We build packing lines for food and household-goods plants and fit the last station ourselves.
We need a palletizing robot arm with a vacuum gripper that stacks closed cartons; control cabinet and safety fence are ours.

1. It carries cartons of up to 65 kg, besides its gripper. Full-weight cartons measure at least 700 x 460 mm on top and are 150 to 400 mm high. Lighter ones, down to 300 mm wide, must also go after a change with hand tools.
2. Carton centres lie 850 to 1,850 mm from the robot's axis, over 270 degrees round it.
3. It stacks from a 144 mm pallet on the floor up to 1,800 mm. The hall is clear to 3,300 mm.
4. It moves 300 full-weight cartons an hour, 16 hours a day, 300 days a year, keeps them level and returns to a place within 1 mm.
5. Its foot fits in 900 x 800 mm. The whole weighs at most 1,100 kg.
6. Supply: three-phase 380 V, 6.75 kW connected, and air at 0.6 MPa.
7. Customers bring other grippers, so the tool flange follows ISO 9409-1-160-6-M10: six M10 on a 160 mm circle, a 100 mm recess and a 10 mm pin hole.
8. No stop or mains failure may drop the carton or the arm. The arm must also stay up if one part of its drive breaks.
9. It works indoors at 5 to 40 °C, in cardboard dust.
10. Belts and suction parts are changed on site without lifting gear.
11. We need 200 a year at a works cost of no more than 14,000 euros each, without cabinet.
12. Our works welds and machines steel frames. Only one of its mills takes work over 700 mm long, and we pay for the patterns of any casting.

**Design reasoning**

**What the stack asks of the wrist**

The lowest carton top is 144 + 150 = 294 mm above the floor. For the top layer a 400 mm carton has to pass over neighbours that already stand at 1,800, so the cups must rise above 2,200. That is 1.9 m of lift and a metre of reach, with a level flange.

A gantry does this simply, but its ram has to retract upward by the whole stroke: 2.2 m plus 1.9 m is over 4 m, and the hall has 3.3. An arm with motors in its shoulder fits. With 65 kg of carton, 17 of gripper and 12 of wrist, though, the shoulder holds 94 x 9.81 x 1.85 = 1,700 N m before the arm's own weight. That means two more reducers, each larger than the slew's. At 14,000 euros I would rather buy ball screws.

So I take a pantograph. The front arm (1,000 mm) stands on a horizontal carriage and the rear arm (1,200 mm) on a vertical one. A 240 mm tail on the 1,200 mm forearm and a short link close the parallelogram. The wrist then moves 6 times as far as the reach carriage and 5 times as far as the lift carriage, the other way. Slides of 217 and 420 mm give 1,302 mm of reach and 2,100 mm of lift, and the two motions don't mix. Two rods and a triangular plate at the elbow form two more parallelograms, which keep the flange level without a motor.

The price is that errors grow too: 0.1 mm at the reach carriage is 0.6 mm at the wrist. Hence preloaded taper rollers on 40 mm shafts in the main pivots, three angular-contact bearings at the fixed end of each screw, and size 35 rail guides with four blocks a carriage.

**What each axis has to give**

Lift: the 94 kg alone ask 94 x 9.81 x 5 = 4.6 kN at the carriage. With the arms I estimate 8.6 kN at worst. A 3 kW motor through 24:36 teeth and a 10 mm lead gives 14.3 x 1.5 x 628 x 0.85 = 11.4 kN rated; its current limit sets 28 kN peak. At top speed the motor has only two thirds of its rated torque, 7.6 kN, so it can't hold full speed for long under full load. Strokes last little over a second, so its mean torque over the cycle has to be worked out, and the strokes slowed if it is too high. The 40 mm screw's nut is rated 86 kN: (86/8.6)³ million turns of 10 mm are 10,000 km, against some 1,400 km a year. The fixed bearings govern: the two under load are rated about 46 kN, which gives 1,500 km, about a year. They must be larger, unless the cycle's mean load proves much lower. The load pulls this carriage upward, so the fixed bearings sit at the bottom.

Reach: a 1.5 kW motor through the same pulleys gives 5.7 kN rated and 17 kN peak. Accelerating the 94 kg at 2 m/s² takes 94 x 2 x 6 = 1.1 kN, plus the arms.

Slew: I use the same 1.5 kW motor, with a 24:48 belt and a hollow 81:1 cycloidal reducer, for 900 N m. At 1.85 m the load is 94 x 1.85² = 320 kg m², with perhaps 130 more for arms and frame. At 1.4 m/s² that needs 340 N m. A crossed-roller ring, 160 x 295 x 35, takes weight and tilting; its rating against about 3 kN m is to be confirmed with its supplier.

Wrist: a full-weight carton has about 4 kg m². Turning it 90 degrees in 3.0 s takes 3 N m, so 150 N m is ample. I take this reducer because its own output bearings carry the hanging load.

**Steel plate, and where it is milled**

Cast arms would need large patterns for 200 sets a year. I weld them instead. The forearm is a box of 6 mm S355, about 170 deep near the elbow. There 94 x 12.8 x 1.2 = 1,440 N m over 136 cm³ is about 11 MPa, so stiffness sets the section. The upright arms are 100 x 80 x 8 tube between 25 mm fork plates, bored in line after welding. Only three pieces are cast: slew base and hub in iron, wrist housing in aluminium. All three are hollow and machined from more than one side, and one core each shapes the hollows of base and wrist housing.

The turning frame is 656 mm long and stays on the ordinary mills. The lift's mast, 712 mm high, would force the whole frame onto the long one. I make it a separate weldment, mill it on its back, and fix it to the deck with ten M12 and two dowels. The seats of the mast and of the lift screw's shelf are milled in one set-up, which keeps screw and rails parallel.

The pedestal is four 90 mm tubes on an 800 x 700 plate. Unanchored it would have 970 x 9.81 x 0.35 = 3.3 kN m against tipping sideways, of which the standing load alone takes about 2.5, so four M20 anchors hold it. The side shells are vacuum-formed ABS; an injection tool for pieces 811 mm high would not pay at this volume.

**Holding cardboard**

Board leaks, and a bellows cup draws in its lip under load. An aluminium insert inside each 70 mm cup holds it open, so the vacuum works on at least 66 mm. Eight cups at -75 kPa give 8 x 3,421 x 0.075 = 2,053 N. At 3 m/s² upward the carton needs 65 x 12.8 = 833 N, a factor of 2.46. At 2 m/s² sideways with friction of 0.5 it needs 898 N, a factor of 2.3, or 2.2 at the -72 kPa that frees the lift. Porous board calls for a factor of at least 2, and six cups, with 1,540 N, would reach only 1.7 sideways. So each row has a fourth cup, for more air. Larger cups would give more but crowd narrow cartons. The controller holds those accelerations. The cup brackets turn inward for narrow cartons.

**When something breaks**

The ejector's supply valve is open when dead, so vacuum stays as long as there is air. A mains failure stops the compressor too, so before release the air inlet needs a receiver behind a non-return valve, sized from the ejector's tested draw to hold the carton until it has been taken down. The arm can't lower it with the mains off, so how that is done, and how long it takes, must be settled first. Motor brakes close after a controlled stop. A belt could still break between motor and screw, so a second brake sits on the lift screw itself: 22 N m against 8,600 x 0.010 / 6.28 = 14 N m. A sensor counts the screw pulley's teeth and reveals the break. Polyurethane buffers end both slides. The slew's stop is meant to bend in a runaway and be renewed.

Twelve lines rise through a 50 mm tube in the slew reducer. They twist 165 degrees either way on 0.48 m, or 344 degrees a metre, and are bought for 360. A conduit follows the front arm and upper rod to the wrist.

**Putting it together, and getting at it again**

Pedestal, base with ring and reducer, frame, mast and rails come first, then carriages, short link, front arm and rear arm. The lift screw follows, then forearm, wrist, rods, gripper and covers. Bays in deck and gusset let the lift and reach belts off without removing motor or pulley. Cables run through the slew belt's loop, so the wrist's lines part at a coupling plate, and the others come off at their ends.

**Against the list**

- Payload 65 kg: drives meet it by calculation, save the lift's fixed bearings and the motor heating still to be shown; the slewing ring's rating is still to be confirmed. Grip is met by calculation with eight cups, but the factor in motion is only 2.2, to be tested on each customer's board.
- Carton sizes: met. The cups span 620 x 410 mm, or 270 mm across when turned in; with four to a row, none then meets the photocell's post.
- Reach: met, 760 to 2,060 mm, or from about 830 once the inner end is moved as below, and 330 degrees.
- Stack: met. The cups work from 276 to 2,376 mm above the floor, and the highest leads reach about 2.95 m.
- Rate: a loaded quarter turn takes 3.0 s, the empty one about 1.5, four 1.2 m strokes 5.1, grip and release 0.8. That is 10.4 s, or 346 an hour; to be tested, as is the lift motor's heating.
- Level and within 1 mm: to be tested. An adjusting screw levels the flange.
- Foot: met, 800 x 700 mm. Mass: met on an estimate of 970 kg, to be weighed.
- Supply: not shown. The motors' ratings, 1.5 + 1.5 + 3 + 0.75 = 6.75 kW, fill the limit before losses and 24 V, so the drives' total draw must be capped; air at 0.6 MPa, with the ejector's draw to be tested. Flange: met, six M10 on 160 mm, recess 100, pin hole 10.
- Stops: provided for as to the arm; to be tested. Missed for the carton in a long mains failure, until the receiver is in and tried. Breakage: missed in part. A broken belt, motor or single brake leaves the arm up, but there is only one lift screw, with one nut and one set of fixed bearings, and nothing holds the arm if any of these breaks. Before release a spring-applied clamp between lift carriage and mast must catch the arm whichever of them breaks, and be tried. A sensor on the carriage itself has to trip it, since the screw's pulley may then still turn in step with the motor; the clamp's catching distance, cost and room on the mast have to be worked out.
- Dust and temperature: the main pivots are sealed and nuts have wipers, but the slot between the shells is open. To be tested.
- Service: met by layout. The slew belt is the slow one.
- Cost: not costed; bought parts and works hours have to be priced before release. The screws, plate weldments, shared motor type and formed shells serve it.
- Works: mast, pedestal, both upright arms and forearm, 1,000 pieces a year, need the long mill; whether it has the hours must be worked out.

Two weak spots remain. Folded at mid height, the arm has only about 7 mm of carriage travel beyond its range before it touches the covers, and about 1 mm with a corner of the gripper turned inward, so a switch forces it to slow early. The buffer, 2.6 mm past the range, is too late for that corner: range, switch and buffer must move out 12 mm, which still lets cartons in to about 830 mm. And a full-speed run into the outer reach buffers with the arm low may set the deck. The deck must be stiffened, or a switch slow the reach before that end; after any such run the mast is checked for square.

The model doesn't yet show the changes needed before release: it lacks the air receiver with its non-return valve, the lift carriage's clamp with its sensor, larger fixed bearings and the cures at both ends of the reach.

design.py (build123d, millimetres) builds the pieces and their assembly, and ends with product, the parts list, where each made piece names the folder of its shop programs. Its other words: bodies: what moves as one, the first standing still; joins: how the copies of a body hold; joints: a tree, each at 0 in the pose drawn; loops: pins that close a linkage; couples: gears, screws, belts and cables; cables: drawn only; order: each copy with the way it comes from, and how far; show: about six seconds of the product at work; stands: false if it is held, hung or bolted down; mounted: what a wall, door or bench holds; yearly: how many are made in a year; spec: the ratings, loads, sizes and flows of such a product; drives: what moves each axis; tools: tool points with their payload. Part 1 of 6:

FILE: design.py
import math
from collections import defaultdict
from contextlib import contextmanager
from functools import cache

from build123d import *


# ---------------------------------------------------------------- standards
PITCH = {3: 0.5, 4: 0.7, 5: 0.8, 6: 1, 8: 1.25, 10: 1.5, 12: 1.75, 16: 2, 20: 2.5}  # ISO 261, coarse
CLEAR = {3: 3.4, 4: 4.5, 5: 5.5, 6: 6.6, 8: 9, 10: 11, 12: 13.5, 16: 17.5, 20: 22}  # ISO 273, medium
HEAD = {3: 5.5, 4: 7, 5: 8.5, 6: 10, 8: 13, 10: 16, 12: 18, 20: 30}  # ISO 4762
SINK = {6: 11, 8: 15, 10: 18, 12: 20}  # DIN 974 counterbores
FLATS = {8: 13, 12: 18, 16: 24, 20: 30}  # ISO 4032
LEAD_IN, PRESS, PILOT_PLAY, CLAMP_GAP = 0.5, 0.05, 0.1, 0.3
BEARING_PRESS, NEEDLE_PRESS = 0.02, 0.04  # seats of outer rings: ISO 286 N6 against a shoulder, P6 without one

# ---------------------------------------------------------------- linkage and pose
FRONT_ARM, FOREARM, GAIN = 1000, 1200, 5
TAIL, LINK_AT = FOREARM / GAIN, FRONT_ARM / GAIN
REAR_ARM = FRONT_ARM + LINK_AT
ARM_RISE, FOREARM_DROP, BASE_TURN = 62, 62, 11
LIFT_X, REACH_H = -164, 386  # the lines on which the arms' feet run; heights H count from the deck
REACH_RANGE, LIFT_RANGE, SWING = (-76, 141), (-255, 165), 165
REAR_PIN, FRONT_PIN = (-130, 75), (125, 128)  # cranks of the two levelling parallelograms

# ---------------------------------------------------------------- pedestal
ANCHOR_PLATE, ANCHOR_CORNER = (800, 700, 20), 40
ANCHOR_HOLES, ANCHOR_HOLE = ((292, 303), (350, 262)), 24
FOOT_PAD = (150, 120, 5)
POST, POST_WALL, POST_CORNER, POST_RADIUS, POST_LENGTH = 90, 8, 12, 246, 840
BRACE_HEIGHT, BRACE_T, BRACE_AT = 90, 12, 226
TOP_SIDE, TOP_CHAMFER, TOP_T, TOP_HOLE = 492, 68, 20, 200

# ---------------------------------------------------------------- base and slew
DRAFT, CAST_FILLET, CORE_PRINT = 1.5, 6, 40
BASE_FLANGE, BASE_FLANGE_T, BASE_CORNER, BASE_BOLT = 440, 25, 30, 185
BASE_BOX, BASE_HEIGHT, BASE_FLAT, BASE_NOTCH, BASE_WALL, BASE_ROOF = (424, 404), 163, 122, (162, 140), 26, 36
NECK, NECK_TOP, NECK_ROOM, NECK_ROOF = 282, 241, 226, 215
RING_SEAT_Z, RING_SEAT, RING_PILOT_H, SLOW_RECESS = 245, 226, 7, 3
BASE_DOWELS = ((-150, -205), (150, 205))
SOCKET_Z, SOCKET_PAD, SOCKET_FACE, SOCKET_HOLES, SOCKET_WAY, SOCKET_WAY_PITCH = 100, (220, 28), 206, (130, 32), 34, 38  # size 24 B
AIR_PORT_Y, BASE_EARTH_Y = 86, -86
RING_ID, RING_SPLIT, RING_OD, RING_H, RING_INNER_PCD, RING_OUTER_PCD, RING_BOLTS = 160, 229, 295, 35, 184, 270, 12  # size of RU228
HUB_OD, HUB_STEP, HUB_STEP_Z, HUB_H, HUB_RELIEF = 312, 296, 62, 80, (236, 41)
DOG_R, DOG_W, DOG_DROP, DOG_RIB = (150, 200), 36, 68, 176
STOP_R, STOP_H, STOP_PAD, STOP_ANGLE, STOP_ROOT = (149, 197), 87, (44, 32, 10), 14, 3  # the dog meets a pad flat, that angle short of the stop's middle
STOP_FOOT, STOP_FOOT_T, STOP_CORNER, STOP_KEY, STOP_BOLTS = 110, 22, 11, 10, (22, 84)
REDUCER_CASE, REDUCER_FLANGE, REDUCER_FLANGE_T, REDUCER_PCD, REDUCER_BOLTS = 190, 222, 15, 206, 12
SLOW_SHAFT, SLOW_PCD, SLOW_BOLTS, INPUT_OD, SLEW_RATIO = 150, 116, 8, 68, 81
CABLE_TUBE, CABLE_BORE, CABLE_TUBE_LENGTH, CABLE_TUBE_GRIP, CABLE_LOOP = 56, 50, 190, 26, -88
DECK_BOLT_R, DECK_BOLT_ANGLES, DECK_DOWEL = 128, (15, 42), (-33, 124)

# ---------------------------------------------------------------- turning frame
DECK_X, DECK_W, DECK_T, DECK_SEAT, WELD_STOCK = (-296, 240), 492, 30, 300, 2  # pedestal top, deck and carriages are that much thicker, and their seats are milled after welding
WALL_X, WALL_T, WALL_CHIN, REACH_RAIL_Y = (-130, 356), 40, (60, 70), 120
WALL_WINDOWS, WINDOW_H = ((-30, 135), (170, 250)), (80, 190)
RAIL_W, RAIL_H, RAIL_PITCH, RAIL_LIP = 34, 29, 80, 3  # HGR35
BLOCK_W, BLOCK_L, BLOCK_H, BLOCK_HOLES, BLOCK_SPAN = 70, 112, 55, 50, 114  # HGH35CA
REACH_RAIL, REACH_RAIL_HOLES, LIFT_RAIL, LIFT_RAIL_HOLES = 485, 6, 680, 9
CARRIAGE_T, LUG_H, LUG_R, LUG_FOOT = 20, 56, 42, 100
RAIL_SEAT_H = REACH_H - LUG_H - CARRIAGE_T - BLOCK_H
RAIL_SEAT_X = LIFT_X - LUG_H - CARRIAGE_T - BLOCK_H
LIFT_RAIL_Y, COLUMN_Y, COLUMN_T, COLUMN_H, COLUMN_TOOLING = 175, (151, 231), 30, (30, 710), ((-280, 36), (-40, 36), (40, 36), (280, 36))
GUSSET_X, GUSSET_T, GUSSET_BAY, GUSSET_BAY_H, GUSSET_LAND = (-340, -205), 20, 13, (78, 310), 94  # its top is milled that far back from its front edge
MAST_FOOT_X, MAST_FOOT_Y, MAST_FOOT_T = (-308, -242, -222), (138, 205, 225), 20  # its heel, and the steps of its front edge round buffers and pulley
MAST_SCREWS, MAST_DOWEL = ((-226, 217), (-281, 217), (-236, 184), (-234, 151), (-254, 90)), (-275, 120)  # on each side
REAR_TIE_TOP, FRONT_TIE_X, FRONT_TIE_H, FRONT_TIE_T, FRONT_TIE_NECK, HOIST_H = 240, 328, (120, 304), 32, 164, 215
COVER_BRACKET, COVER_BRACKET_SCREWS = (250, 59, 8), ((-50, 285), (50, 285))
SHELF_H, SHELF_T, SLEW_SHELF_X = 70, 20, (138, 346)
LIFT_SHELF_H, LIFT_SHELF_X, LIFT_SHELF_Y, SHELF_POST, POST_SEAT, SHELF_SEAT = 57, (-217, 122), (-273, -98), 18, 22, 1
SHELF_POSTS = ((-186, -237), (-154, -119), (-200, -112), (108, -166))  # all outside the belt's loop; the screw's thrust runs between the first two
BRACKET_Y, BRACKET_H, BRACKET_BOLTS = (100, 268), (2, 340), (40, 150, 195, 232)
PULLEY_WAY, BELT_WAY = 80, (50, 43)  # the deck is open under the lift belt, to these radii round screw and motor
TENSION_LUG, TENSION_GAP = (12, 30, 20), 4
HEAD_X, HEAD_Y, HEAD_T, GUSSET_SCREWS_X = (-325, -128), (146, 252), 25, (-250, -217)
EYE_AT, EYE_POST, EYE_SHANK, SHELL_POSTS, SHELL_POST = (-214, 176), (30, 34), 55, ((-272, 200), (-246, 204)), 20
# The folded arm leaves no room for a long buffer stroke, so the reach's inner switch is met a braking distance early. The carriage's heel meets its buffer 2.6 past the range.
BUFFER, BUFFER_HOLES, BUFFER_SOLE, HEAD_BUFFER_Y = (70, 22, 30), 48, 6, 186
# At its outer end the reach brings up to 615 J. It trips its switch 1 past the range and meets two large buffers at 2.4, which take 620 J in 18 mm without the drive.
FRONT_BUFFER, FRONT_BUFFER_AT, STRIKER, STRIKER_FACE = (75, 42, 54), (42, 282), (25, 160, 45), 88
# At each end the lift meets two large buffers about 3.5 past the range, which stop it from full speed within 18, without drive or brakes. At the top the head plates' buffers share the last 10.
LIFT_BUFFER, LIFT_BUFFER_HOLES, DECK_BUFFER_AT, RIDING_BUFFER_AT = (50, 45, 54), 26, (-212.5, 40), (-275.5, 111)
LIFT_STRIKER_TOP, LIFT_STRIKER_T, LIFT_STRIKER_PLAY = -89, 20, 1  # its height counts from the carriage's pivot
LIFT_STOP, LIFT_STOP_H, LIFT_STOP_SLOPE, LIFT_STOP_WEB = (46, 50, 40), 555, 40, (30, 60)

# ---------------------------------------------------------------- drives
MOTOR, MOTOR_PILOT, MOTOR_PCD, MOTOR_SHAFT, MOTOR_SHAFT_L = 130, 110, 145, 22, 63
MOTOR_LENGTH, LIFT_MOTOR_LENGTH = 175, 230
MOTOR_PLATE, MOTOR_PLATE_END, MOTOR_SCREWS = (192, 130, 12), 92, ((-86, -47), (-86, 47), (77, -40), (77, 40))
MOTOR_IN, MOTOR_OUT = 13, 3  # a motor slides that far in, to take its belt, and out
BELT_PITCH, BELT_W, BELT_T, PULLEY_W, PULLEY_DROP = 8, 25, 2.6, 30, 51  # HTD 8M
MOTOR_TEETH, SCREW_TEETH, SLEW_TEETH, LEAD = 24, 36, 48, 10
SLEW_MOTOR_X = 234  # belt 760 long
LIFT_SCREW_AT, LIFT_MOTOR_AT = (-170, -180), (5, -217)  # belt 600 long
REACH_SCREW_AT, REACH_MOTOR_AT = (205, 254), (208, 115)  # y and height; belt 520 long
SUPPORT_OD, SUPPORT_H, SUPPORT_PCD, SUPPORT_MOUTH, SUPPORT_PILOT = 92, 39, 77, 50, 12
BRAKE_OD, BRAKE_H, END_WASHER, END_THREAD = 96, 34, (32, 4), 16
JOURNAL, THRUST_OD, THRUST_W, THRUST_SET, FLOAT_OD, FLOAT_W = 25, 62, 15, 3, 52, 15  # 25TAC62, two against the load and one opposed, and 6205
END_SUPPORT_X, END_SUPPORT_T, END_SUPPORT_BOLTS, END_SUPPORT_FOOT, SHIM_T = 283, 25, (174, 200), (159, 250), 2
REACH_NUT = dict(screw=32, body=50, flange=80, flats=62, t=14, length=90, pcd=65, angles=(0, 45, -45))  # DIN 69051
LIFT_NUT = dict(screw=40, body=63, flange=93, flats=70, t=15, length=90, pcd=78, angles=(15, -15, 45, -45))
REACH_NUT_BLOCK_T, LIFT_NUT_BLOCK_T, SCREW_WAY, REACH_NUT_AT, LIFT_NUT_AT, NUT_THREAD = 24, 64, 18, 54, 63, 24
REACH_BLOCKS_AT, REACH_PLATE_X, REACH_WING_Y, REACH_HEEL = 39, (-54, 132), 247, 10
LIFT_BLOCKS_AT, LIFT_PLATE_W, LIFT_PLATE_H, FORK_WAY, LUG_SLEEVE = -11, 430, (-124, 82), (48, 86), 55
REACH_TOOLING, LIFT_TOOLING = ((0, -60), (0, 60), (110, -60), (110, 60)), ((-110, -62), (110, -62), (-102, 50), (102, 50))  # holes that hold the carriages on the mill
REACH_SWITCHES, LIFT_SWITCHES, SWITCH_L = ((21, 222), (241, 222)), ((-230, 67), (-230, 644)), 40
SWITCH_CAM = (25, 5)  # on the lift carriage's edge; it covers its switch from 30 before the buffers to 2.5 past the range
REACH_CAM = (60, 8, 16)  # behind the reach nut's block; the two cover the inner switch from 85 before the range's end to 2 past it
SWITCH_GAP = 2  # half the switches' range; set at their nuts
MONITOR_D, MONITOR_L, MONITOR_EAR, MONITOR_EAR_T, MONITOR_GAP = 10, 30, 16, 3, 1.5
BOARD, BOARD_AT, BOARD_HOLES, BOARD_LIFT = (100, 60, 1.6), (180, -200), (90, 50), 8
INPUTS, INPUT_PITCH, PLUG_ROW, TRUNK_X, GRIPPER_X, PLUG_H = 6, 13, 22, -20, 26, 7
HOOD, HOOD_WALL, HOOD_PILLAR, GASKET, ENTRY = (110, 70), 2.5, 20, (2, 0.4), (76, 14)  # the gasket's thickness and squeeze
SHELL_SCREWS, FRONT_COVER_SCREWS, REAR_COVER_SCREWS = ((-255, 200), (100, 200)), ((190, -110), (190, 50), (190, 120)), ((-200, -70), (-200, 70))
CONDUIT, CONDUIT_FOOT, HOLDER_POST = 36, (314, 170), 30
GUARD, GUARD_REAR, GUARD_SCREWS, GUARD_H, GUARD_HOLE, GUARD_SKIRT = (269, 192, 2), -137, (250, 144), 70, 60, 64
TUBE_LINES = {"slew power": (10, (18, 0)), "slew encoder": (7, (5, 1)), "reach power": (10, (-4, 18)), "reach encoder": (7, (11, 14)), "lift power": (10, (11, -14)),
              "lift encoder": (7, (0, -19)), "screw brake": (4, (19, -9)),
              "wrist power": (8, (-19, -3)), "wrist encoder": (6, (-15, 11)), "trunk": (8, (-12, -14)), "earth": (4, (-1, -9)),
              "air": (8, (-6, 0))}  # diameter, and place in the cable tube
COUPLING_PLATE, COUPLING_AT, COUPLING_SCREWS, COUPLING_PITCH, PANEL_HOLES = (92, 150, 2), (212, 135), 132, 34, (16.5, 12.5, 16.5)
LEAD_CLIP, LEAD_CLIP_T, LEAD_CLIP_REACH = 9, 1.6, 13
WALL_CLIPS, GUSSET_CLIPS, SHELF_CLIP, FRAME_EARTH = ((-85, 135), (150, 125)), ((-243, 180), (-243, 380), (-243, 580)), (-135, -226), (150, 40)

# ---------------------------------------------------------------- arms and pivots
TUBE_W, TUBE_D, TUBE_WALL, TUBE_CORNER, TUBE_CAP_T = 100, 80, 8, 12, 6
FORK_T, HUB_W = 25, 92
FORK_TIE, FORK_TIES_AT, FORK_TIE_ASIDE = (45, 20), (110, 300), 6  # along the arm, and off its middle, away from the short link
FRONT_HEAD, FRONT_FOOT, REAR_HEAD, REAR_FOOT, HEAD_BEVEL = (100, 212), (90, 290), (98, 172), (100, 590), 8  # fork plates: width, length
FOOT_RELIEF = (66, 200, 18)  # from, to, and what is left ahead of the arm's middle, to pass over carriage and cover
FRONT_TUBE, FRONT_MITRE, REAR_TUBE, REAR_MITRE = (230, FRONT_ARM - 172), -30, (506, REAR_ARM - 118), 45
SHAFT, SHAFT_PLAY, BEARING_OD, BEARING_W, CUP_W, SPACER_OD, CAGE_ROOM = 40, 0.02, 68, 19, 14.5, 45, 4  # 32008
SEAL_OD, SEAL_W, SEAL_LIP, SEAL_LIP_T = 62, 5, 57, 1
CAP_D, ELBOW_CAP_D, CAP_T, CAP_SPIGOT, CAP_LAND, DISC_T = 70, 80, 4, 5, 50, 0.3
SHAFT_RECESS, CAP_STEP = 28, 0.8
FORK_OUT = TUBE_W / 2 + FORK_T
NEEDLE_OD, NEEDLE_W, NEEDLE_INNER_W, NEEDLE_SPACER_OD, LINK_T, LINK_WAIST = 62, 22, 23, 47, 20, 50  # NA4908-2RS
SKIN_T, TIP_R, PEAK, PEAK_R = 6, 42, (-44, 130), 20
HUB_SPIGOT, ELBOW_HUB, ELBOW_SPIGOT, SPIGOT_PLAY = 70, 70, 60, 0.4
WRIST_SHAFT, WRIST_BEARING_OD, WRIST_BEARING_W, WRIST_CUP_W, WRIST_SEAL_W, WRIST_SHAFT_L = 30, 55, 17, 13, 7, 118  # 32006
TIP_BORE, WRIST_SPACER_OD, WRIST_SPACER_NECK = 48, 35, 5
CRANK_Y, CRANK_T, CRANK_R, CRANK_PIN_R, CRANK_BEARING_W, CRANK_BORE = 87, 25, 46, 22, 21, 60  # 3008
ROD_OD, ROD_BORE, ROD_SPACER, BALL_W, ROD_END_L, ROD_FROM, THIN_NUT = 25, 14, 6, 21, 66, 44, 8  # POS16
ANCHOR_BOLTS, ANCHOR_FOOT, ADJUSTER_X = (-18, 39), 30, 80
CLEVIS_L, CLEVIS_SLOT, CLEVIS_W, CLEVIS_H, CLEVIS_PLAY, CLEVIS_STUD = 110, 80, 45, 40, 0.4, 65
LOWER_ROD_Y, UPPER_ROD_Y = CRANK_Y + CRANK_T + ROD_SPACER + BALL_W / 2, CRANK_Y - ROD_SPACER - BALL_W / 2
CLIP_T, CLIP_OUT, CLIP_TAB, CLIP_TIE_IN = 3, 116, 29, 12
UPPER_CLIP = dict(tabs=(-64, -143), ties=(-143, -64), holes=(10, 32), start=0, web=48, edge=82, ends=(-205, 35), conduit=(96, 100))
LOWER_CLIP = dict(tabs=(-647,), ties=(-740, -647), holes=(-22, -4), start=-32, web=12, edge=44, ends=(-756, -628), conduit=(32, 95))
ROD_TIES, ROD_TIE_SPAN = ((740, 18), (990, 15)), 35  # along the upper rod, and the conduit's angle round it
STRAP_W, STRAP_T = 4.8, 1.2

# ---------------------------------------------------------------- wrist and gripper
WRIST_AXIS, WRIST_W, CHEEK_T, WRIST_BOTTOM, WRIST_FLOOR = 140, 148, 15, -65, 28
NOSE_X, NOSE_W, NOSE_TOP, CREASE_X, EAR_R, HEEL_X, BOSS_IN = 206, 68, 44, 146, 26, 70, 49
SENSOR_LUG, SENSOR_X = (248, 36, -18, 7), 230  # front, width, bottom, top
TIE_HOLE, TIE_HOLE_AT = 6.6, (214, -6)  # for the tie of the gripper's lines
WRIST_CAP, WRIST_CAP_BODY, WRIST_CAP_T, EAR_BORE, EAR_HOLE = 46, 40, 5, 38, 14
GEAR_OD, GEAR_T, GEAR_SPIGOT, GEAR_PCD, GEAR_BOLTS, GEAR_OUT, GEAR_H, GEAR_OUT_PCD, WRIST_RATIO = 126, 24, 100, 116, 8, 104, 45, 70, 81
WRIST_MOTOR, WRIST_MOTOR_PILOT, WRIST_MOTOR_PCD, WRIST_MOTOR_SHAFT, WRIST_MOTOR_SHAFT_L, WRIST_MOTOR_LENGTH = 80, 70, 90, 19, 35, 130
FLANGE_OD, FLANGE_T, FLANGE_HUB, FLANGE_H, FLANGE_BORE = 200, 12, 124, 23, 40
FLANGE_PCD, FLANGE_PILOT, FLANGE_RECESS, CENTRING_BORE, CENTRING_H = 160, 100, 6, 90, 11  # ISO 9409-1-160-6-M10
HOME_SWITCH_Y, HOME_SWITCH_L, HOME_DOG_ANGLE = -70, 110, 120  # the dog stands behind the reducer
LINE_HOLE, LINE_HOLE_AT, GRIPPER_LINES = 22, (105, 56), ((6, (0, -5)), (8, (0, 4)))  # for the gripper's cable and air
GRIPPER_PLATE, PROFILE, PROFILE_CORE, CROSS_HOLE = (320, 310, 12), 40, 6.8, 8.1
BEAM_L, BEAM_Y, CROSS_L, CROSS_X, SENSOR_POST, SENSOR_POST_AT = 694, 135, 310, 140, 140, (-32, 92)
CUP_PITCH, CUP_Y, CUP_D, CUP_H, CUP_BRACKET, CUP_SLOT = 183, 170, 70, 42, (36, 72, 8), (31, 45)
CUP_GROOVE, CUP_COLLAR, INSERT_RIM, INSERT_BEAD, INSERT_BORE, INSERT_EDGE, INSERT_ROOT = 32, 42, 64, 54, 38, 0.5, 1  # inside the cup
STEM_L, STEM_TOP, STEM_BORE, STEM_HOLE, STEM_THREADS = 128, 37, 6, 12.5, (14, 56)
EJECTOR, EJECTOR_X, MANIFOLD, MANIFOLD_AT, GALLERY_Z = (84, 36, 40), -205, (130, 30, 35), (0, 0), -26
NOZZLE_PLATES, NOZZLE_PLATE_W = 2, 24  # stacked on the ejector's inner side

# ---------------------------------------------------------------- covers; heights count from the deck
SHELL_REAR, SHELL_FRONT, SHELL_BOTTOM, SHELL_TOP = -382, 370, -44, 767
SHELL_HEEL, SHELL_BROW, SHELL_SLOPE = (-303, 120), -32, 0.5
CHIN_R, NOSE_R, BROW_R, NAPE_R, HEEL_R = 160, 125, 60, 100, 24
SLOT_Y, SHELL_BAND, SHELL_DEPTH, SHELL_DRAFT, SHELL_WALL, SHELL_EDGE = 150, 100, 170, 3, 4.5, 12
CROWN_X, CROWN_H, CROWN_BROW = (-293, 235), (131, 600), -39
RIB_H, RIB_W, RIB_DEPTH, RIB_FLANK, RIB_ROUND = (178, 244, 310), 36, 6, 50, (9, 2)
RIB_X, RIB_FACET, RIB_BAND, RIB_BAND_FLANK = (-274, 219), 116, 76, 28
VENT_X, VENT_ROWS, VENT_HOLE, VENT_PITCH, VENT_COUNT = 16, (17, 50, 83), 10, 12, 17
COVER_T, COVER_GAP, COVER_TOP, COVER_SEAM, COVER_SCREW_Y, COVER_SCREW_H, COVER_SPACER = 2, 0.5, 330, 90, (-110, 74, 108), 316, 10

PLATE_TOP = FOOT_PAD[2] + ANCHOR_PLATE[2]
BASE_Z = PLATE_TOP + POST_LENGTH + TOP_T
DECK_Z = BASE_Z + RING_SEAT_Z + HUB_H + DECK_T


# ================================================================ features
UP, DOWN = (Align.CENTER, Align.CENTER, Align.MIN), (Align.CENTER, Align.CENTER, Align.MAX)
FLIP = Rot(180, 0, 0)


def polar(r, angle):
    return r * math.cos(math.radians(angle)), r * math.sin(math.radians(angle))


def bolt_circle(pcd, count, start=0):
    return [polar(pcd / 2, start + 360 * k / count) for k in range(count)]


def corners(length, width, at=(0, 0)):
    return [(at[0] + i * length / 2, at[1] + j * width / 2) for i in (-1, 1) for j in (-1, 1)]


def both_hands(*points):
    return [(x, j * y) for x, y in points for j in (-1, 1)]


def row(count, pitch):
    return [(k - (count - 1) / 2) * pitch for k in range(count)]


def facing(origin, normal, x_dir=None):
    """A place at origin whose z points along normal."""
    return Plane(origin, x_dir or ((0, 1, 0) if abs(normal[0]) > 0.9 else (1, 0, 0)), normal).location


def on_top(points, z):
    return [Pos(x, y, z) for x, y in points]


def from_below(points, z=0):
    return [Pos(x, y, z) * FLIP for x, y in points]


def drill(spots, d, depth):
    """Holes in the part being built, each down the z of its spot."""
    with Locations(*spots):
        Cylinder(d / 2, depth, align=DOWN, mode=Mode.SUBTRACT)


def tap(spots, d, depth):
    """Blind tapped holes; the tap drill goes three pitches further."""
    drill(spots, d, depth)
    drill(spots, d - PITCH[d], depth + 3 * PITCH[d])


def counterbore(spots, d, through, depth=None):
    drill(spots, CLEAR[d], through)
    drill(spots, SINK[d], depth or d + 1)


def lead_in(spots, d):
    with Locations(*spots):
        Cone(d / 2 - LEAD_IN, d / 2 + LEAD_IN, 2 * LEAD_IN, align=DOWN, mode=Mode.SUBTRACT)


def seat(spots, d, depth):
    """A bored seat with its lead-in."""
    drill(spots, d, depth)
    lead_in(spots, d)


def outline(points):
    """A face through (x, y) or (x, y, corner radius)."""
    with BuildSketch() as sketch:
        with BuildLine():
            Polyline(*[p[:2] for p in points], close=True)
        make_face()
        for x, y, radius in (p for p in points if len(p) == 3):
            fillet(sketch.vertices().sort_by_distance((x, y, 0))[0], radius)
    face = sketch.face()
    return face if face.normal_at().Z > 0 else -face


def tangent(a, ra, b, rb):
    """The line that touches circles a and b, on the right of the way from a to b."""
    angle = math.degrees(math.atan2(b[1] - a[1], b[0] - a[0]) - math.acos((ra - rb) / math.dist(a, b)))
    return [(c[0] + polar(r, angle)[0], c[1] + polar(r, angle)[1]) for c, r in ((a, ra), (b, rb))]


def wrapped(circles):
    """The face inside a string drawn round (centre, radius) circles, given anticlockwise; a radius may be 0."""
    lines = [tangent(*a, *b) for a, b in zip(circles, circles[1:] + circles[:1])]
    with BuildSketch() as sketch:
        with BuildLine():
            for line, following in zip(lines, lines[1:] + lines[:1]):
                edge = Line(*line)
                if math.dist(line[1], following[0]) > 1e-6:
                    TangentArc(line[1], following[0], tangent=edge % 1)
        make_face()
    return sketch.face()


def turned(profile):
    """A round piece from its half section, (diameter, z) or (diameter, z, corner radius)."""
    with BuildPart() as part:
        revolve(Plane.XZ * outline([(d / 2, *rest) for d, *rest in profile]), Axis.Z)
    return part.part


def sleeve(bore, outside, length, edge=0.0):
    """Half section of a ring on z = 0, its outer edges chamfered."""
    rim = [(outside - 2 * edge, 0), (outside, edge), (outside, length - edge), (outside - 2 * edge, length)] if edge else [(outside, 0), (outside, length)]
    return [(bore, 0), *rim, (bore, length)]


def folded(path, t, radii):
    """Section of a bent sheet in the XZ plane: its underside follows path, and it is t thick to the left; radii are inside."""
    ways = [(Vector(*b) - Vector(*a)).normalized() for a, b in zip(path, path[1:])]
    lefts = [Vector(-w.Y, w.X) for w in ways]
    under, over = [path[0]], [Vector(*path[0]) + lefts[0] * t]
    over = [(over[0].X, over[0].Y)]
    for point, a, b, radius in zip(path[1:], lefts, lefts[1:], radii):
        far, folds_up = Vector(*point) + (a + b) * (t / (1 + a.dot(b))), a.cross(b).Z > 0
        under.append((*point, radius + t * folds_up))
        over.append((far.X, far.Y, radius + t * (not folds_up)))
    last = Vector(*path[-1]) + lefts[-1] * t
    return Plane.XZ * outline([*under, path[-1], (last.X, last.Y), *over[::-1]])


# ================================================================ pedestal
ANCHOR_SPOTS = [(i * x, j * y) for x, y in ANCHOR_HOLES for i in (-1, 1) for j in (-1, 1)]
BASE_BOLTS = corners(2 * BASE_BOLT, 2 * BASE_BOLT)
BRACE_LENGTH = 2 * (BRACE_AT - POST / math.sqrt(2))


@cache
def make_anchor_plate():
    length, width, t = ANCHOR_PLATE
    with BuildPart() as part:
        with BuildSketch():
            RectangleRounded(length, width, ANCHOR_CORNER)
        extrude(amount=t)
        drill(on_top(ANCHOR_SPOTS, t), ANCHOR_HOLE, t)
    return part.part


@cache
def make_foot_pad():
    """Lies under a corner of the anchor plate; turned over, it serves the other hand."""
    (length, width, t), x, y = FOOT_PAD, ANCHOR_PLATE[0] / 2, ANCHOR_PLATE[1] / 2
    with BuildPart() as part:
        extrude(outline([(x - length, y - width), (x, y - width), (x, y, ANCHOR_CORNER), (x - length, y)]), t)
        drill(on_top(ANCHOR_HOLES, t), ANCHOR_HOLE, t)
    return part.part


@cache
def make_post():
    with BuildPart() as part:
        with BuildSketch():
            RectangleRounded(POST, POST, POST_CORNER)
            RectangleRounded(POST - 2 * POST_WALL, POST - 2 * POST_WALL, POST_CORNER - POST_WALL, mode=Mode.SUBTRACT)
        extrude(amount=POST_LENGTH)
    return part.part


@cache
def make_pedestal_brace():
    """A flat bar, mitred to lie between two posts that stand at 45 degrees."""
    half, t = BRACE_LENGTH / 2, BRACE_T / 2
    with BuildPart() as part:
        extrude(outline([(-half + t, -t), (half - t, -t), (half + t, t), (-half - t, t)]), BRACE_HEIGHT / 2, both=True)
    return part.part


@cache
def make_pedestal_top():
    with BuildPart() as part:
        with BuildSketch() as plan:
            Rectangle(TOP_SIDE, TOP_SIDE)
            chamfer(plan.vertices(), TOP_CHAMFER)
            Circle(TOP_HOLE / 2, mode=Mode.SUBTRACT)
        extrude(amount=TOP_T)
        drill(on_top(BASE_BOLTS, TOP_T), 20, TOP_T)
        seat(on_top(BASE_DOWELS, TOP_T), 10, TOP_T)
    return part.part


# ================================================================ base and slew
PILOT_TOP = RING_SEAT_Z + RING_PILOT_H
SLOW_SHAFT_Z = PILOT_TOP - SLOW_RECESS
SPOT_FACE = 1.5
# The ring's spigot and the recess for the reducer's slow shaft are cut in one set-up. The reducer's case centres the hub, which has play on the ring and is screwed to it last.
REDUCER_BORE, SLOW_SEAT, DECK_BORE, RING_BORE = REDUCER_CASE + 0.06, SLOW_SHAFT + 0.06, REDUCER_FLANGE + PILOT_PLAY, RING_OD + 3 * PILOT_PLAY
STOP_Z, STOP_X, STOP_L = BASE_HEIGHT - STOP_KEY, sum(STOP_R) / 2, STOP_R[1] - STOP_R[0]
SOCKET_PLACE = facing((-SOCKET_FACE, 0, SOCKET_Z), (-1, 0, 0))
NIPPLE_PLACE = facing((0, HUB_OD / 2, RING_H / 2), (0, 1, 0))  # over the ring's greasing hole
DECK_BOLTS = [polar(DECK_BOLT_R, side + way * angle) for side in (0, 180) for angle in DECK_BOLT_ANGLES for way in (-1, 1)]


def base_plan(inset, radius):
    """The housing, with a bolt recess at each corner."""
    (length, width), (x, y) = BASE_BOX, BASE_NOTCH
    quarter = [(length / 2 - inset, y - inset), (x - inset / 2, y - inset), (BASE_FLAT - inset / 2, width / 2 - inset)]
    half = [*quarter, *[(-x, y) for x, y in quarter[::-1]]]
    return outline([(way * x, way * y, radius) for way in (1, -1) for x, y in half])


def level(part, z):
    return part.edges().filter_by_position(Axis.Z, z - 0.01, z + 0.01)


@cache
def base_block(stock=0.0):
    """The outside of the base's casting, with stock under the flange and on the neck."""
    with BuildPart() as part:
        extrude(base_plan(0, 16), BASE_HEIGHT, taper=DRAFT)
        fillet(level(part, BASE_HEIGHT), CAST_FILLET)
        with BuildSketch(Plane.XY.offset(BASE_HEIGHT)):
            Circle(NECK / 2)
        extrude(amount=PILOT_TOP + stock - BASE_HEIGHT, taper=DRAFT)
        with BuildSketch(Plane.XY.offset(-stock)):
            RectangleRounded(BASE_FLANGE + 2 * stock * math.tan(math.radians(DRAFT)), BASE_FLANGE + 2 * stock * math.tan(math.radians(DRAFT)), BASE_CORNER)
        extrude(amount=BASE_FLANGE_T + stock, taper=DRAFT)
        fillet(level(part, BASE_HEIGHT).filter_by(lambda e: e.is_closed), CAST_FILLET)
        fillet(part.faces().filter_by(Plane.XY).filter_by_position(Axis.Z, BASE_FLANGE_T - 0.01, BASE_FLANGE_T + 0.01)[0].inner_wires()[0].edges(), CAST_FILLET)
    return part.part


@cache
def base_room():
    """The hollow of the base, as a core with its print below the flange."""
    with BuildPart() as room:
        extrude(Pos(0, 0, -CORE_PRINT) * base_plan(BASE_WALL, 16), BASE_HEIGHT - BASE_ROOF + CORE_PRINT, taper=DRAFT)
        fillet(level(room, BASE_HEIGHT - BASE_ROOF), CAST_FILLET)
        with BuildSketch(Plane.XY.offset(BASE_HEIGHT - BASE_ROOF)):
            Circle(NECK_ROOM / 2)
        extrude(amount=NECK_ROOF - BASE_HEIGHT + BASE_ROOF, taper=DRAFT)
        fillet(room.edges().filter_by(lambda e: e.is_closed), CAST_FILLET)
    return room.part


def stop_pocket():
    with BuildSketch(Plane.XY.offset(STOP_Z)) as flat:
        with Locations((0.5 - STOP_R[0] - 40, 0)):
            RectangleRounded(80, STOP_FOOT, STOP_CORNER - 0.5)
    return flat.sketch


def socket_flat():
    with BuildSketch(Plane.XY.offset(SOCKET_Z - SOCKET_PAD[1])) as flat:
        with Locations((-SOCKET_FACE - 12, 0)):
            RectangleRounded(24, SOCKET_PAD[0], 10.5)
    return flat.sketch


@cache
def make_slew_base():
    with BuildPart() as part:
        add(base_block())
        add(base_room(), mode=Mode.SUBTRACT)
        add(turned([(RING_ID, PILOT_TOP - LEAD_IN), (RING_ID, RING_SEAT_Z), (RING_SEAT, RING_SEAT_Z), (RING_SEAT, NECK_TOP), (NECK + 20, NECK_TOP),
                    (NECK + 20, PILOT_TOP + 1), (RING_ID - 2 * LEAD_IN - 2, PILOT_TOP + 1)]), mode=Mode.SUBTRACT)
        seat([Pos(0, 0, PILOT_TOP)], SLOW_SEAT, SLOW_RECESS)  # its floor is finished to the measured heights of ring, hub and reducer
        seat([Pos(0, 0, SLOW_SHAFT_Z)], CABLE_TUBE, CABLE_TUBE_GRIP)
        drill([Pos(0, 0, SLOW_SHAFT_Z)], CABLE_BORE + 2, 40)
        drill(on_top(bolt_circle(RING_INNER_PCD, RING_BOLTS), RING_SEAT_Z), 10, 32)
        drill(on_top(bolt_circle(SLOW_PCD, SLOW_BOLTS), SLOW_SHAFT_Z), CLEAR[12], 40)
        drill(from_below(bolt_circle(SLOW_PCD, SLOW_BOLTS), NECK_ROOF), 22, SPOT_FACE)
        drill(on_top(BASE_BOLTS, BASE_FLANGE_T), CLEAR[20], BASE_FLANGE_T)
        drill(on_top(BASE_BOLTS, BASE_FLANGE_T + CAST_FILLET), 40, CAST_FILLET + SPOT_FACE)
        seat(from_below(BASE_DOWELS), 10, BASE_FLANGE_T + CAST_FILLET)
        extrude(stop_pocket(), STOP_KEY + 1, mode=Mode.SUBTRACT)
        tap(on_top(corners(*STOP_BOLTS, (-STOP_X, 0)), STOP_Z), 10, 17)
        extrude(socket_flat(), BASE_HEIGHT, mode=Mode.SUBTRACT)
        drill([SOCKET_PLACE * Pos(y, 0) for y in row(3, SOCKET_WAY_PITCH)], SOCKET_WAY, BASE_WALL)
        tap([SOCKET_PLACE * Pos(x, y) for x, y in corners(*SOCKET_HOLES)], 4, 12)
        drill([SOCKET_PLACE * Pos(AIR_PORT_Y, 0)], 16, BASE_WALL)
        tap([SOCKET_PLACE * Pos(BASE_EARTH_Y, 0)], 6, 14)
    return part.part


@cache
def hub_block(stock=0.0):
    """The turning ring with its stop dog, parted at the skirt's lower edge."""
    with BuildPart() as part:
        with BuildSketch():
            Circle(HUB_OD / 2)
        extrude(amount=HUB_H + stock, taper=1)
        with BuildSketch():
            with Locations((DOG_RIB - 15, 0)):
                RectangleRounded(30, DOG_W + 16, 5)
        extrude(amount=HUB_STEP_Z - 4, taper=1)
        with BuildSketch() as dog:
            with Locations((sum(DOG_R) / 2, 0)):
                RectangleRounded(DOG_R[1] - DOG_R[0], DOG_W, 5)
        extrude(amount=-DOG_DROP, taper=1)
        extrude(dog.sketch, 10, taper=1)
    return part.part


@cache
def make_slew_hub():
    with BuildPart() as part:
        add(hub_block())
        add(turned(sleeve(HUB_STEP, HUB_OD + 20, HUB_H - HUB_STEP_Z)).moved(Pos(0, 0, HUB_STEP_Z)), mode=Mode.SUBTRACT)
        seat([FLIP], RING_BORE, RING_H)
        add(turned([(0, 0), (HUB_RELIEF[0], 0), (*HUB_RELIEF, 4), (0, HUB_RELIEF[1])]), mode=Mode.SUBTRACT)
        seat([Pos(0, 0, HUB_H)], REDUCER_BORE, HUB_H)
        counterbore(on_top(bolt_circle(RING_OUTER_PCD, RING_BOLTS), HUB_H), 10, HUB_H - RING_H)
        drill(on_top(bolt_circle(REDUCER_PCD, REDUCER_BOLTS, 15), HUB_H), 8 - PITCH[8], HUB_H)
        drill(on_top(bolt_circle(REDUCER_PCD, REDUCER_BOLTS, 15), HUB_H), 8, 18)
        tap(on_top(DECK_BOLTS, HUB_H), 12, 24)
        seat(on_top([DECK_DOWEL], HUB_H), 10, 20)
        drill([NIPPLE_PLACE], 6, 12)
    return part.part


def stop_flank(x):
    """Half the width of the stop's post, x outward from its middle; with its pad on, the flank lies in the dog's face."""
    angle = math.radians(STOP_ANGLE)
    return (STOP_X + x) * math.tan(angle) - (DOG_W / 2 + STOP_PAD[2]) / math.cos(angle)


def stop_foot():
    with BuildSketch() as plan:
        RectangleRounded(STOP_L, STOP_FOOT - PILOT_PLAY, STOP_CORNER)
    return plan.sketch


@cache
def make_slew_stop():
    """Keyed into the base. The pads take a slow bump; a runaway of 1 kJ bends the post at about 55 kN, under half of what dog and base bear, and the stop is renewed."""
    inner, outer = -STOP_L / 2, STOP_L / 2
    with BuildPart() as part:
        extrude(stop_foot(), STOP_FOOT_T)
        extrude(outline([(inner, -stop_flank(inner)), (outer, -stop_flank(outer)), (outer, stop_flank(outer)), (inner, stop_flank(inner))]), STOP_H)
        fillet(level(part, STOP_FOOT_T).filter_by(lambda edge: abs(edge.center().X) < 1 and abs(edge.center().Y) < STOP_FOOT / 4), STOP_ROOT)
        counterbore(on_top(corners(*STOP_BOLTS), STOP_FOOT_T), 10, STOP_FOOT_T, 12)
        tap([Pos(0, 0, STOP_H)], 8, 16)
    return part.part


@cache
def make_stop_pad():
    length, height, t = STOP_PAD
    with BuildPart() as part:
        with BuildSketch():
            RectangleRounded(length, height, 4)
        extrude(amount=t)
    return part.part


@cache
def make_cable_tube():
    grip, od = CABLE_TUBE_GRIP, CABLE_TUBE + 0.08
    return turned([(CABLE_BORE + 2, 0), (od - 1, 0), (od, LEAD_IN), (od, grip), (od - 1, grip + LEAD_IN), (od - 1, CABLE_TUBE_LENGTH), (CABLE_BORE + 2, CABLE_TUBE_LENGTH),
                   (CABLE_BORE, CABLE_TUBE_LENGTH - 1), (CABLE_BORE, 1)])


# ================================================================ turning frame
WALL_OUT, WALL_IN = REACH_RAIL_Y + WALL_T / 2, REACH_RAIL_Y - WALL_T / 2
REACH_RAIL_X, LIFT_RAIL_H = WALL_X[0] + REACH_RAIL / 2, COLUMN_H[0] + LIFT_RAIL / 2
HEAD_BUFFER_X = LIFT_X - LUG_H - CARRIAGE_T + BUFFER[1] / 2 + 1
REACH_BUFFER_H = REACH_H - LUG_H - BUFFER[1] / 2 - 2
MAST_FOOT_TOP, MAST_SIDE = MAST_FOOT_T - WELD_STOCK, COLUMN_Y[1] + GUSSET_T
REAR_TIE_H = (MAST_FOOT_TOP, REAR_TIE_TOP)
LIFT_STOP_WEB_L = COLUMN_Y[0] - RIDING_BUFFER_AT[1] + LIFT_STOP[1] / 2
SUPPORT_BOLTS = bolt_circle(SUPPORT_PCD, 4, 45)
COLUMN_BOLTS = [(RAIL_SEAT_X - COLUMN_T / 2 + 2, y) for y in (COLUMN_Y[0] + 14, sum(COLUMN_Y) / 2, COLUMN_Y[1] - 14)]
HEAD_BOLTS, HEAD_THREAD = COLUMN_BOLTS + [(x, MAST_SIDE - GUSSET_T / 2) for x in GUSSET_SCREWS_X], 24
TIE_SCREWS_Y = (-110, 110)
TENSION_AT = MOTOR_PLATE_END + TENSION_GAP
TENSION_WAY_AT = (WALL_X[0] + MOTOR_PLATE[2] / 2, REACH_MOTOR_AT[0])  # in the deck, for the reach belt's tension screw
THRUST_DEPTH = THRUST_SET * THRUST_W - SUPPORT_PILOT
GUARD_PATH = [(GUARD_REAR, -GUARD_SKIRT), (GUARD_REAR, 0), (GUARD_REAR + GUARD[0], 0)]
COUPLING_BOLTS = [(COUPLING_AT[0], COUPLING_AT[1] + h) for h in row(2, COUPLING_SCREWS)]


def tip_radius(teeth):
    return teeth * BELT_PITCH / math.tau - 0.69


BELT_MONITOR = (round(LIFT_SCREW_AT[0] + tip_radius(SCREW_TEETH) + MONITOR_GAP + MONITOR_D / 2, 1), LIFT_SCREW_AT[1])
MONITOR_SCREW = (BELT_MONITOR[0], BELT_MONITOR[1] - MONITOR_EAR)

def rail_groove(length):
    """The seat of a rail that lies along x on z = 0, between two low shoulders."""
    with Locations((0, 0.25, 0)):
        Box(length + 100, RAIL_W + 0.5, RAIL_LIP, align=UP, mode=Mode.SUBTRACT)


def motor_holes(at, t, turn=0):
    """In a shelf: the way for a motor's pulley, and the threads for its slotted plate."""
    place = Pos(*at, t) * Rot(0, 0, turn)
    drill([place], PULLEY_WAY, t)
    drill([place * Pos(x, y) for x, y in MOTOR_SCREWS], 8, t)


def buffer_screws(across=0.0, pitch=BUFFER_HOLES):
    return [across + offset for offset in row(2, pitch)]


def lift_buffer_screws(at):
    return both_hands(*[(at[0], y) for y in buffer_screws(at[1], LIFT_BUFFER_HOLES)])


def support_holes(at, t):
    """In a shelf: the register and the screw holes of a fixed support."""
    drill([Pos(*at, t)], SUPPORT_MOUTH, t)
    seat([Pos(*at, t)], THRUST_OD, SUPPORT_PILOT)
    drill([Pos(*at, t) * Pos(x, y) for x, y in SUPPORT_BOLTS], 8, t)


def deck_plan():
    """The bay lets the lift belt on and off from below."""
    x0, x1 = DECK_X
    with BuildSketch() as plan:
        add(outline([(x0, -DECK_W / 2, 12), (x1, -DECK_W / 2, 20), (x1, DECK_W / 2, 20), (x0, DECK_W / 2, 12)]))
        add(wrapped(list(zip((LIFT_SCREW_AT, LIFT_MOTOR_AT), BELT_WAY))), mode=Mode.SUBTRACT)
        add(outline([LIFT_SCREW_AT, (LIFT_SCREW_AT[0], -DECK_W), (LIFT_MOTOR_AT[0], -DECK_W), LIFT_MOTOR_AT]), mode=Mode.SUBTRACT)
        fillet(plan.vertices().sort_by_distance((LIFT_MOTOR_AT[0] + BELT_WAY[1], -DECK_W / 2, 0))[0], 6)
    return plan.face()


def mast_seat():
    """A strip across the deck's rear and a pad at each end; the near pad also takes the outermost shelf post."""
    rear, front, side, inner = DECK_X[0] - 15, SHELF_POSTS[0][0] + SHELF_POST, DECK_W / 2 + 15, MAST_FOOT_Y[0] - 1
    strip = [(rear, -side), (MAST_FOOT_X[1] + 1, -side), (MAST_FOOT_X[1] + 1, side), (rear, side)]
    pads = [[(rear, j * inner), (MAST_FOOT_X[2] + 8, j * inner), (front, j * MAST_FOOT_Y[1]), (front, j * side), (rear, j * side)] for j in (-1, 1)]
    return [outline([(x, y, 11) for x, y in points]) for points in (strip, *pads)]


@cache
def make_deck():
    """The seats of mast and shelf posts are milled to one level in one set-up, which keeps the lift's screw parallel to its rails."""
    t = DECK_T + WELD_STOCK
    with BuildPart() as part:
        extrude(deck_plan(), t)
        drill([FLIP], DECK_SEAT, WELD_STOCK)
        seat(from_below([(0, 0)], WELD_STOCK), DECK_BORE, t)
        for face in mast_seat():
            extrude(Pos(0, 0, t) * face, -WELD_STOCK, mode=Mode.SUBTRACT)
        drill(on_top(SHELF_POSTS[1:], t), POST_SEAT, WELD_STOCK)
        counterbore(from_below(both_hands(*MAST_SCREWS)), 12, t)
        seat(on_top(both_hands(MAST_DOWEL), DECK_T), 10, 20)
        drill(on_top(DECK_BOLTS, t), CLEAR[12], t)
        seat(from_below([DECK_DOWEL], WELD_STOCK), 10, t)
        drill(on_top(SHELF_POSTS, t), 10, t)
        drill(on_top([TENSION_WAY_AT], t), CLEAR[12], t)
        tap(on_top(lift_buffer_screws(DECK_BUFFER_AT), t), 6, 14)
        tap(on_top(corners(*BOARD_HOLES, BOARD_AT), t), 3, 8)
        tap(on_top(corners(*GUARD_SCREWS), t), 6, 16)
        tap(from_below([(x, j * y) for x, y in SHELL_SCREWS for j in (-1, 1)] + [*FRONT_COVER_SCREWS, *REAR_COVER_SCREWS]), 6, 16)
    return part.part


@cache
def make_frame_wall():
    """One piece serves left and right; the far one carries the reach bracket on its rear end."""
    (x0, x1), top, t = WALL_X, RAIL_SEAT_H + RAIL_LIP, WALL_T
    edge = facing((REACH_RAIL_X, RAIL_SEAT_H, t / 2), (0, 1, 0))
    with BuildPart() as part:
        extrude(outline([(x0, 0), (x1 - WALL_CHIN[0], 0), (x1, WALL_CHIN[1]), (x1, top), (x0, top)]), t)
        with BuildSketch():
            for a, b in WALL_WINDOWS:
                with Locations(((a + b) / 2, sum(WINDOW_H) / 2)):
                    RectangleRounded(b - a, WINDOW_H[1] - WINDOW_H[0], 20)
        extrude(amount=t, mode=Mode.SUBTRACT)
        with Locations(edge):
            rail_groove(REACH_RAIL)
        tap([edge * Pos(x, 0) for x in row(REACH_RAIL_HOLES, RAIL_PITCH)], 8, 16)
        drill(on_top([(END_SUPPORT_X + END_SUPPORT_T / 2, h) for h in END_SUPPORT_BOLTS], t), 10, t)
        drill(on_top(REACH_SWITCHES, t), 12, t)
        tap(on_top([CONDUIT_FOOT, FRAME_EARTH, *COUPLING_BOLTS, *WALL_CLIPS], t), 6, 16)
        tap([facing((x0, h, t / 2), (-1, 0, 0)) for h in BRACKET_BOLTS], 12, 28)
        tap([facing((x1, HOIST_H, t / 2), (1, 0, 0))], 16, 28)  # for a hoist ring
    return part.part


# The mast is a weldment of its own: foot, gussets, columns, rear tie and lift stops. It is screwed and dowelled to the deck.
# Its rail seats and top are milled in one set-up, with the mast on its back and its foot screwed to an angle plate in the same way.
@cache
def make_mast_foot():
    (heel, middle, front), (inner, outer, toe) = MAST_FOOT_X, MAST_FOOT_Y
    half = [(middle, inner, 2), (front, inner, 6), (front, outer, 12), (GUSSET_X[1], toe), (GUSSET_X[1], MAST_SIDE), (heel, MAST_SIDE)]
    with BuildPart() as part:
        extrude(outline([*half, *[(x, -y, *radius) for x, y, *radius in half[::-1]]]), MAST_FOOT_T)
        drill(from_below(both_hands(*MAST_SCREWS)), 12, MAST_FOOT_T)
        seat(from_below(both_hands(MAST_DOWEL)), 10, MAST_FOOT_T)
    return part.part


@cache
def make_column():
    """Lies along x, its rail seat on z = 0, and ends clear of the foot, for the cutter to run out. The holes for the head plate are in both ends, so that one piece serves left and right."""
    length, y0, y1 = COLUMN_H[1] - COLUMN_H[0], COLUMN_Y[0] - LIFT_RAIL_Y, COLUMN_Y[1] - LIFT_RAIL_Y
    with BuildPart() as part:
        with Locations((0, (y0 + y1) / 2, RAIL_LIP)):
            Box(length, y1 - y0, COLUMN_T, align=DOWN)
        rail_groove(length)
        tap(on_top([(x, 0) for x in row(LIFT_RAIL_HOLES, RAIL_PITCH)], 0), 8, 16)
        drill(on_top(COLUMN_TOOLING, RAIL_LIP), CLEAR[8], COLUMN_T)
        tap([facing((i * length / 2, y - LIFT_RAIL_Y, x - RAIL_SEAT_X), (i, 0, 0)) for x, y in COLUMN_BOLTS for i in (-1, 1)], 10, HEAD_THREAD)
    return part.part


@cache
def make_gusset():
    """The bay in its front edge lets the reach's belt and pulley come off."""
    (x0, x1), top, (low, high), depth = GUSSET_X, COLUMN_H[1], GUSSET_BAY_H, GUSSET_BAY
    bay = [(x1, low - depth), (x1 - depth, low, 10), (x1 - depth, high, 10), (x1, high + depth)]
    with BuildPart() as part:
        extrude(outline([(MAST_FOOT_X[0], MAST_FOOT_TOP), (x1, MAST_FOOT_TOP), *bay, (x1, top), (x1 - GUSSET_LAND, top), (x0, top - 40), (x0, 70)]), GUSSET_T)
        tap([facing((x, top, GUSSET_T / 2), (0, 1, 0)) for x in GUSSET_SCREWS_X], 10, HEAD_THREAD)
        drill(on_top(LIFT_SWITCHES, GUSSET_T), 12, GUSSET_T)
        drill(on_top(GUSSET_CLIPS, GUSSET_T), 6, GUSSET_T)
    return part.part


@cache
def make_rear_tie():
    height = REAR_TIE_H[1] - REAR_TIE_H[0]
    with BuildPart() as part:
        Box(2 * COLUMN_Y[0], height, SHELF_T, align=UP)
        tap([facing((y, height / 2, SHELF_T / 2), (0, 1, 0)) for y in TIE_SCREWS_Y], 6, 14)
    return part.part


@cache
def make_lift_stop():
    """Its sole meets a buffer that rides on the lift carriage; its front slopes, to clear the lower rod when the arm leans back."""
    length, width, height = LIFT_STOP
    top = length - height * math.tan(math.radians(LIFT_STOP_SLOPE))
    with BuildPart() as part:
        extrude(Plane.XZ * outline([(0, 0), (length, 0), (top, height), (0, height)]), width / 2, both=True)
    return part.part


@cache
def make_lift_stop_web():
    """Reaches in from a column's edge, behind the guide blocks, and carries a lift stop; both joints are bevelled and welded all round."""
    t, height = LIFT_STOP_WEB
    with BuildPart() as part:
        Box(t, LIFT_STOP_WEB_L, height, align=(Align.MAX, Align.CENTER, Align.MIN))
    return part.part


@cache
def make_front_tie():
    """Welded between the walls, on both its faces; its neck rises between the guide blocks and takes the front buffers' 70 kN."""
    (low, high), (y, h) = FRONT_TIE_H, FRONT_BUFFER_AT
    half = [(WALL_IN, low), (WALL_IN, RAIL_SEAT_H), (FRONT_TIE_NECK / 2, RAIL_SEAT_H, 10), (FRONT_TIE_NECK / 2, high)]
    with BuildPart() as part:
        extrude(outline([*half, *[(-x, *rest) for x, *rest in half[::-1]]]), FRONT_TIE_T)
        tap(from_below([(j * across, h) for across in buffer_screws(y) for j in (-1, 1)]), 6, 12)
        tap(on_top(COVER_BRACKET_SCREWS, FRONT_TIE_T), 6, 10)
    return part.part


@cache
def make_cover_bracket():
    """Screwed to the front tie once the reach rails' seats are milled; it carries the front covers' upper edge."""
    width, height, t = COVER_BRACKET
    with BuildPart() as part:
        with BuildSketch():
            with Locations((0, COVER_TOP - 1 - height / 2)):
                RectangleRounded(width, height, 6)
        extrude(amount=t)
        drill(on_top([(y, COVER_SCREW_H) for y in COVER_SCREW_Y], t), 6, t)
        for spot in COVER_BRACKET_SCREWS:
            add(Pos(*spot) * turned([(0, 0), (0, t), *countersink(6, t), (CLEAR[6], 0)]), mode=Mode.SUBTRACT)
    return part.part


@cache
def make_slew_shelf():
    x0, x1 = SLEW_SHELF_X
    with BuildPart() as part:
        extrude(outline([(x0, -WALL_IN), (x1, -WALL_IN), (x1, WALL_IN), (x0, WALL_IN)]), SHELF_T)
        motor_holes((SLEW_MOTOR_X, 0), SHELF_T)
    return part.part


@cache
def make_lift_shelf():
    """Stands on four equal posts between machined seats, which keep the screw square to the mast's seat; the play in its holes lines the screw up with its nut."""
    (x0, x1), (y0, y1), gap = LIFT_SHELF_X, LIFT_SHELF_Y, 1
    gusset_x, gusset_y, wall_x, wall_y = GUSSET_X[1] + gap, gap - COLUMN_Y[1], WALL_X[0] - gap, -WALL_OUT - gap
    with BuildPart() as part:
        extrude(outline([(x0, gusset_y), (gusset_x, gusset_y), (gusset_x, -DECK_W / 2 - 6), (-100, y0), (x1, y0, 12), (x1, wall_y), (wall_x, wall_y), (wall_x, y1, 12), (x0, y1, 6)]), SHELF_T)
        drill(on_top(SHELF_POSTS, SHELF_T), CLEAR[10], SHELF_T)
        drill(from_below(SHELF_POSTS), POST_SEAT, SHELF_SEAT)
        motor_holes(LIFT_MOTOR_AT, SHELF_T)
        support_holes(LIFT_SCREW_AT, SHELF_T)
        drill(on_top([BELT_MONITOR], SHELF_T), MONITOR_D, SHELF_T)
        drill(on_top([SHELF_CLIP, MONITOR_SCREW], SHELF_T), 6, SHELF_T)
    return part.part


@cache
def make_shelf_post():
    return turned(sleeve(CLEAR[10], SHELF_POST, LIFT_SHELF_H - SHELF_T + SHELF_SEAT + WELD_STOCK, LEAD_IN))


@cache
def make_reach_bracket():
    """Screwed to the far wall's end, once the lift's rails are on; the play in its holes lines the screw up with its nut."""
    (y0, y1), (h0, h1), clear = BRACKET_Y, BRACKET_H, WALL_OUT + 18
    with BuildPart() as part:
        extrude(outline([(y0, h0), (DECK_W / 2, h0), (y1, 30), (y1, h1, 20), (clear, h1, 10), (clear, RAIL_SEAT_H, 6), (y0, RAIL_SEAT_H)]), SHELF_T)
        motor_holes(REACH_MOTOR_AT, SHELF_T, -90)
        support_holes(REACH_SCREW_AT, SHELF_T)
        drill(on_top([(REACH_RAIL_Y, h) for h in BRACKET_BOLTS], SHELF_T), CLEAR[12], SHELF_T)
        drill(on_top([(y, REACH_BUFFER_H) for y in buffer_screws(REACH_SCREW_AT[0])], SHELF_T), 6, SHELF_T)
    return part.part


@cache
def make_tension_lug():
    t, width, height = TENSION_LUG
    with BuildPart() as part:
        Box(t, width, height, align=(Align.MIN, Align.CENTER, Align.MIN))
        drill([facing((t, 0, MOTOR_PLATE[2] / 2), (1, 0, 0))], CLEAR[6], t)
    return part.part


@cache
def make_head_plate():
    """Screwed to the column behind its buffer and to the gusset beside it. Turned over, the same plate serves the other side."""
    (x0, x1), (y0, y1), t = HEAD_X, HEAD_Y, HEAD_T
    with BuildPart() as part:
        extrude(outline([(x0, COLUMN_Y[0]), (-240, COLUMN_Y[0]), (-215, y0), (x1, y0, 24), (x1, y1 - 24, 24), (GUSSET_X[1], y1), (x0, y1)]), t)
        seat(on_top([(LIFT_SCREW_AT[0], -LIFT_SCREW_AT[1])], t), FLOAT_OD, t)
        drill(on_top(HEAD_BOLTS, t), CLEAR[10], t)
        drill(on_top([EYE_AT], t), 12, t)
        drill(on_top(SHELL_POSTS, t), 6, t)
        drill(on_top([(HEAD_BUFFER_X, y) for y in buffer_screws(HEAD_BUFFER_Y)], t), 6, t)
    return part.part


@cache
def make_eye_post():
    """A plain sleeve under the eye's collar; it lifts out with the eye, and frees the shell."""
    return turned(sleeve(CLEAR[12], *EYE_POST, 1))
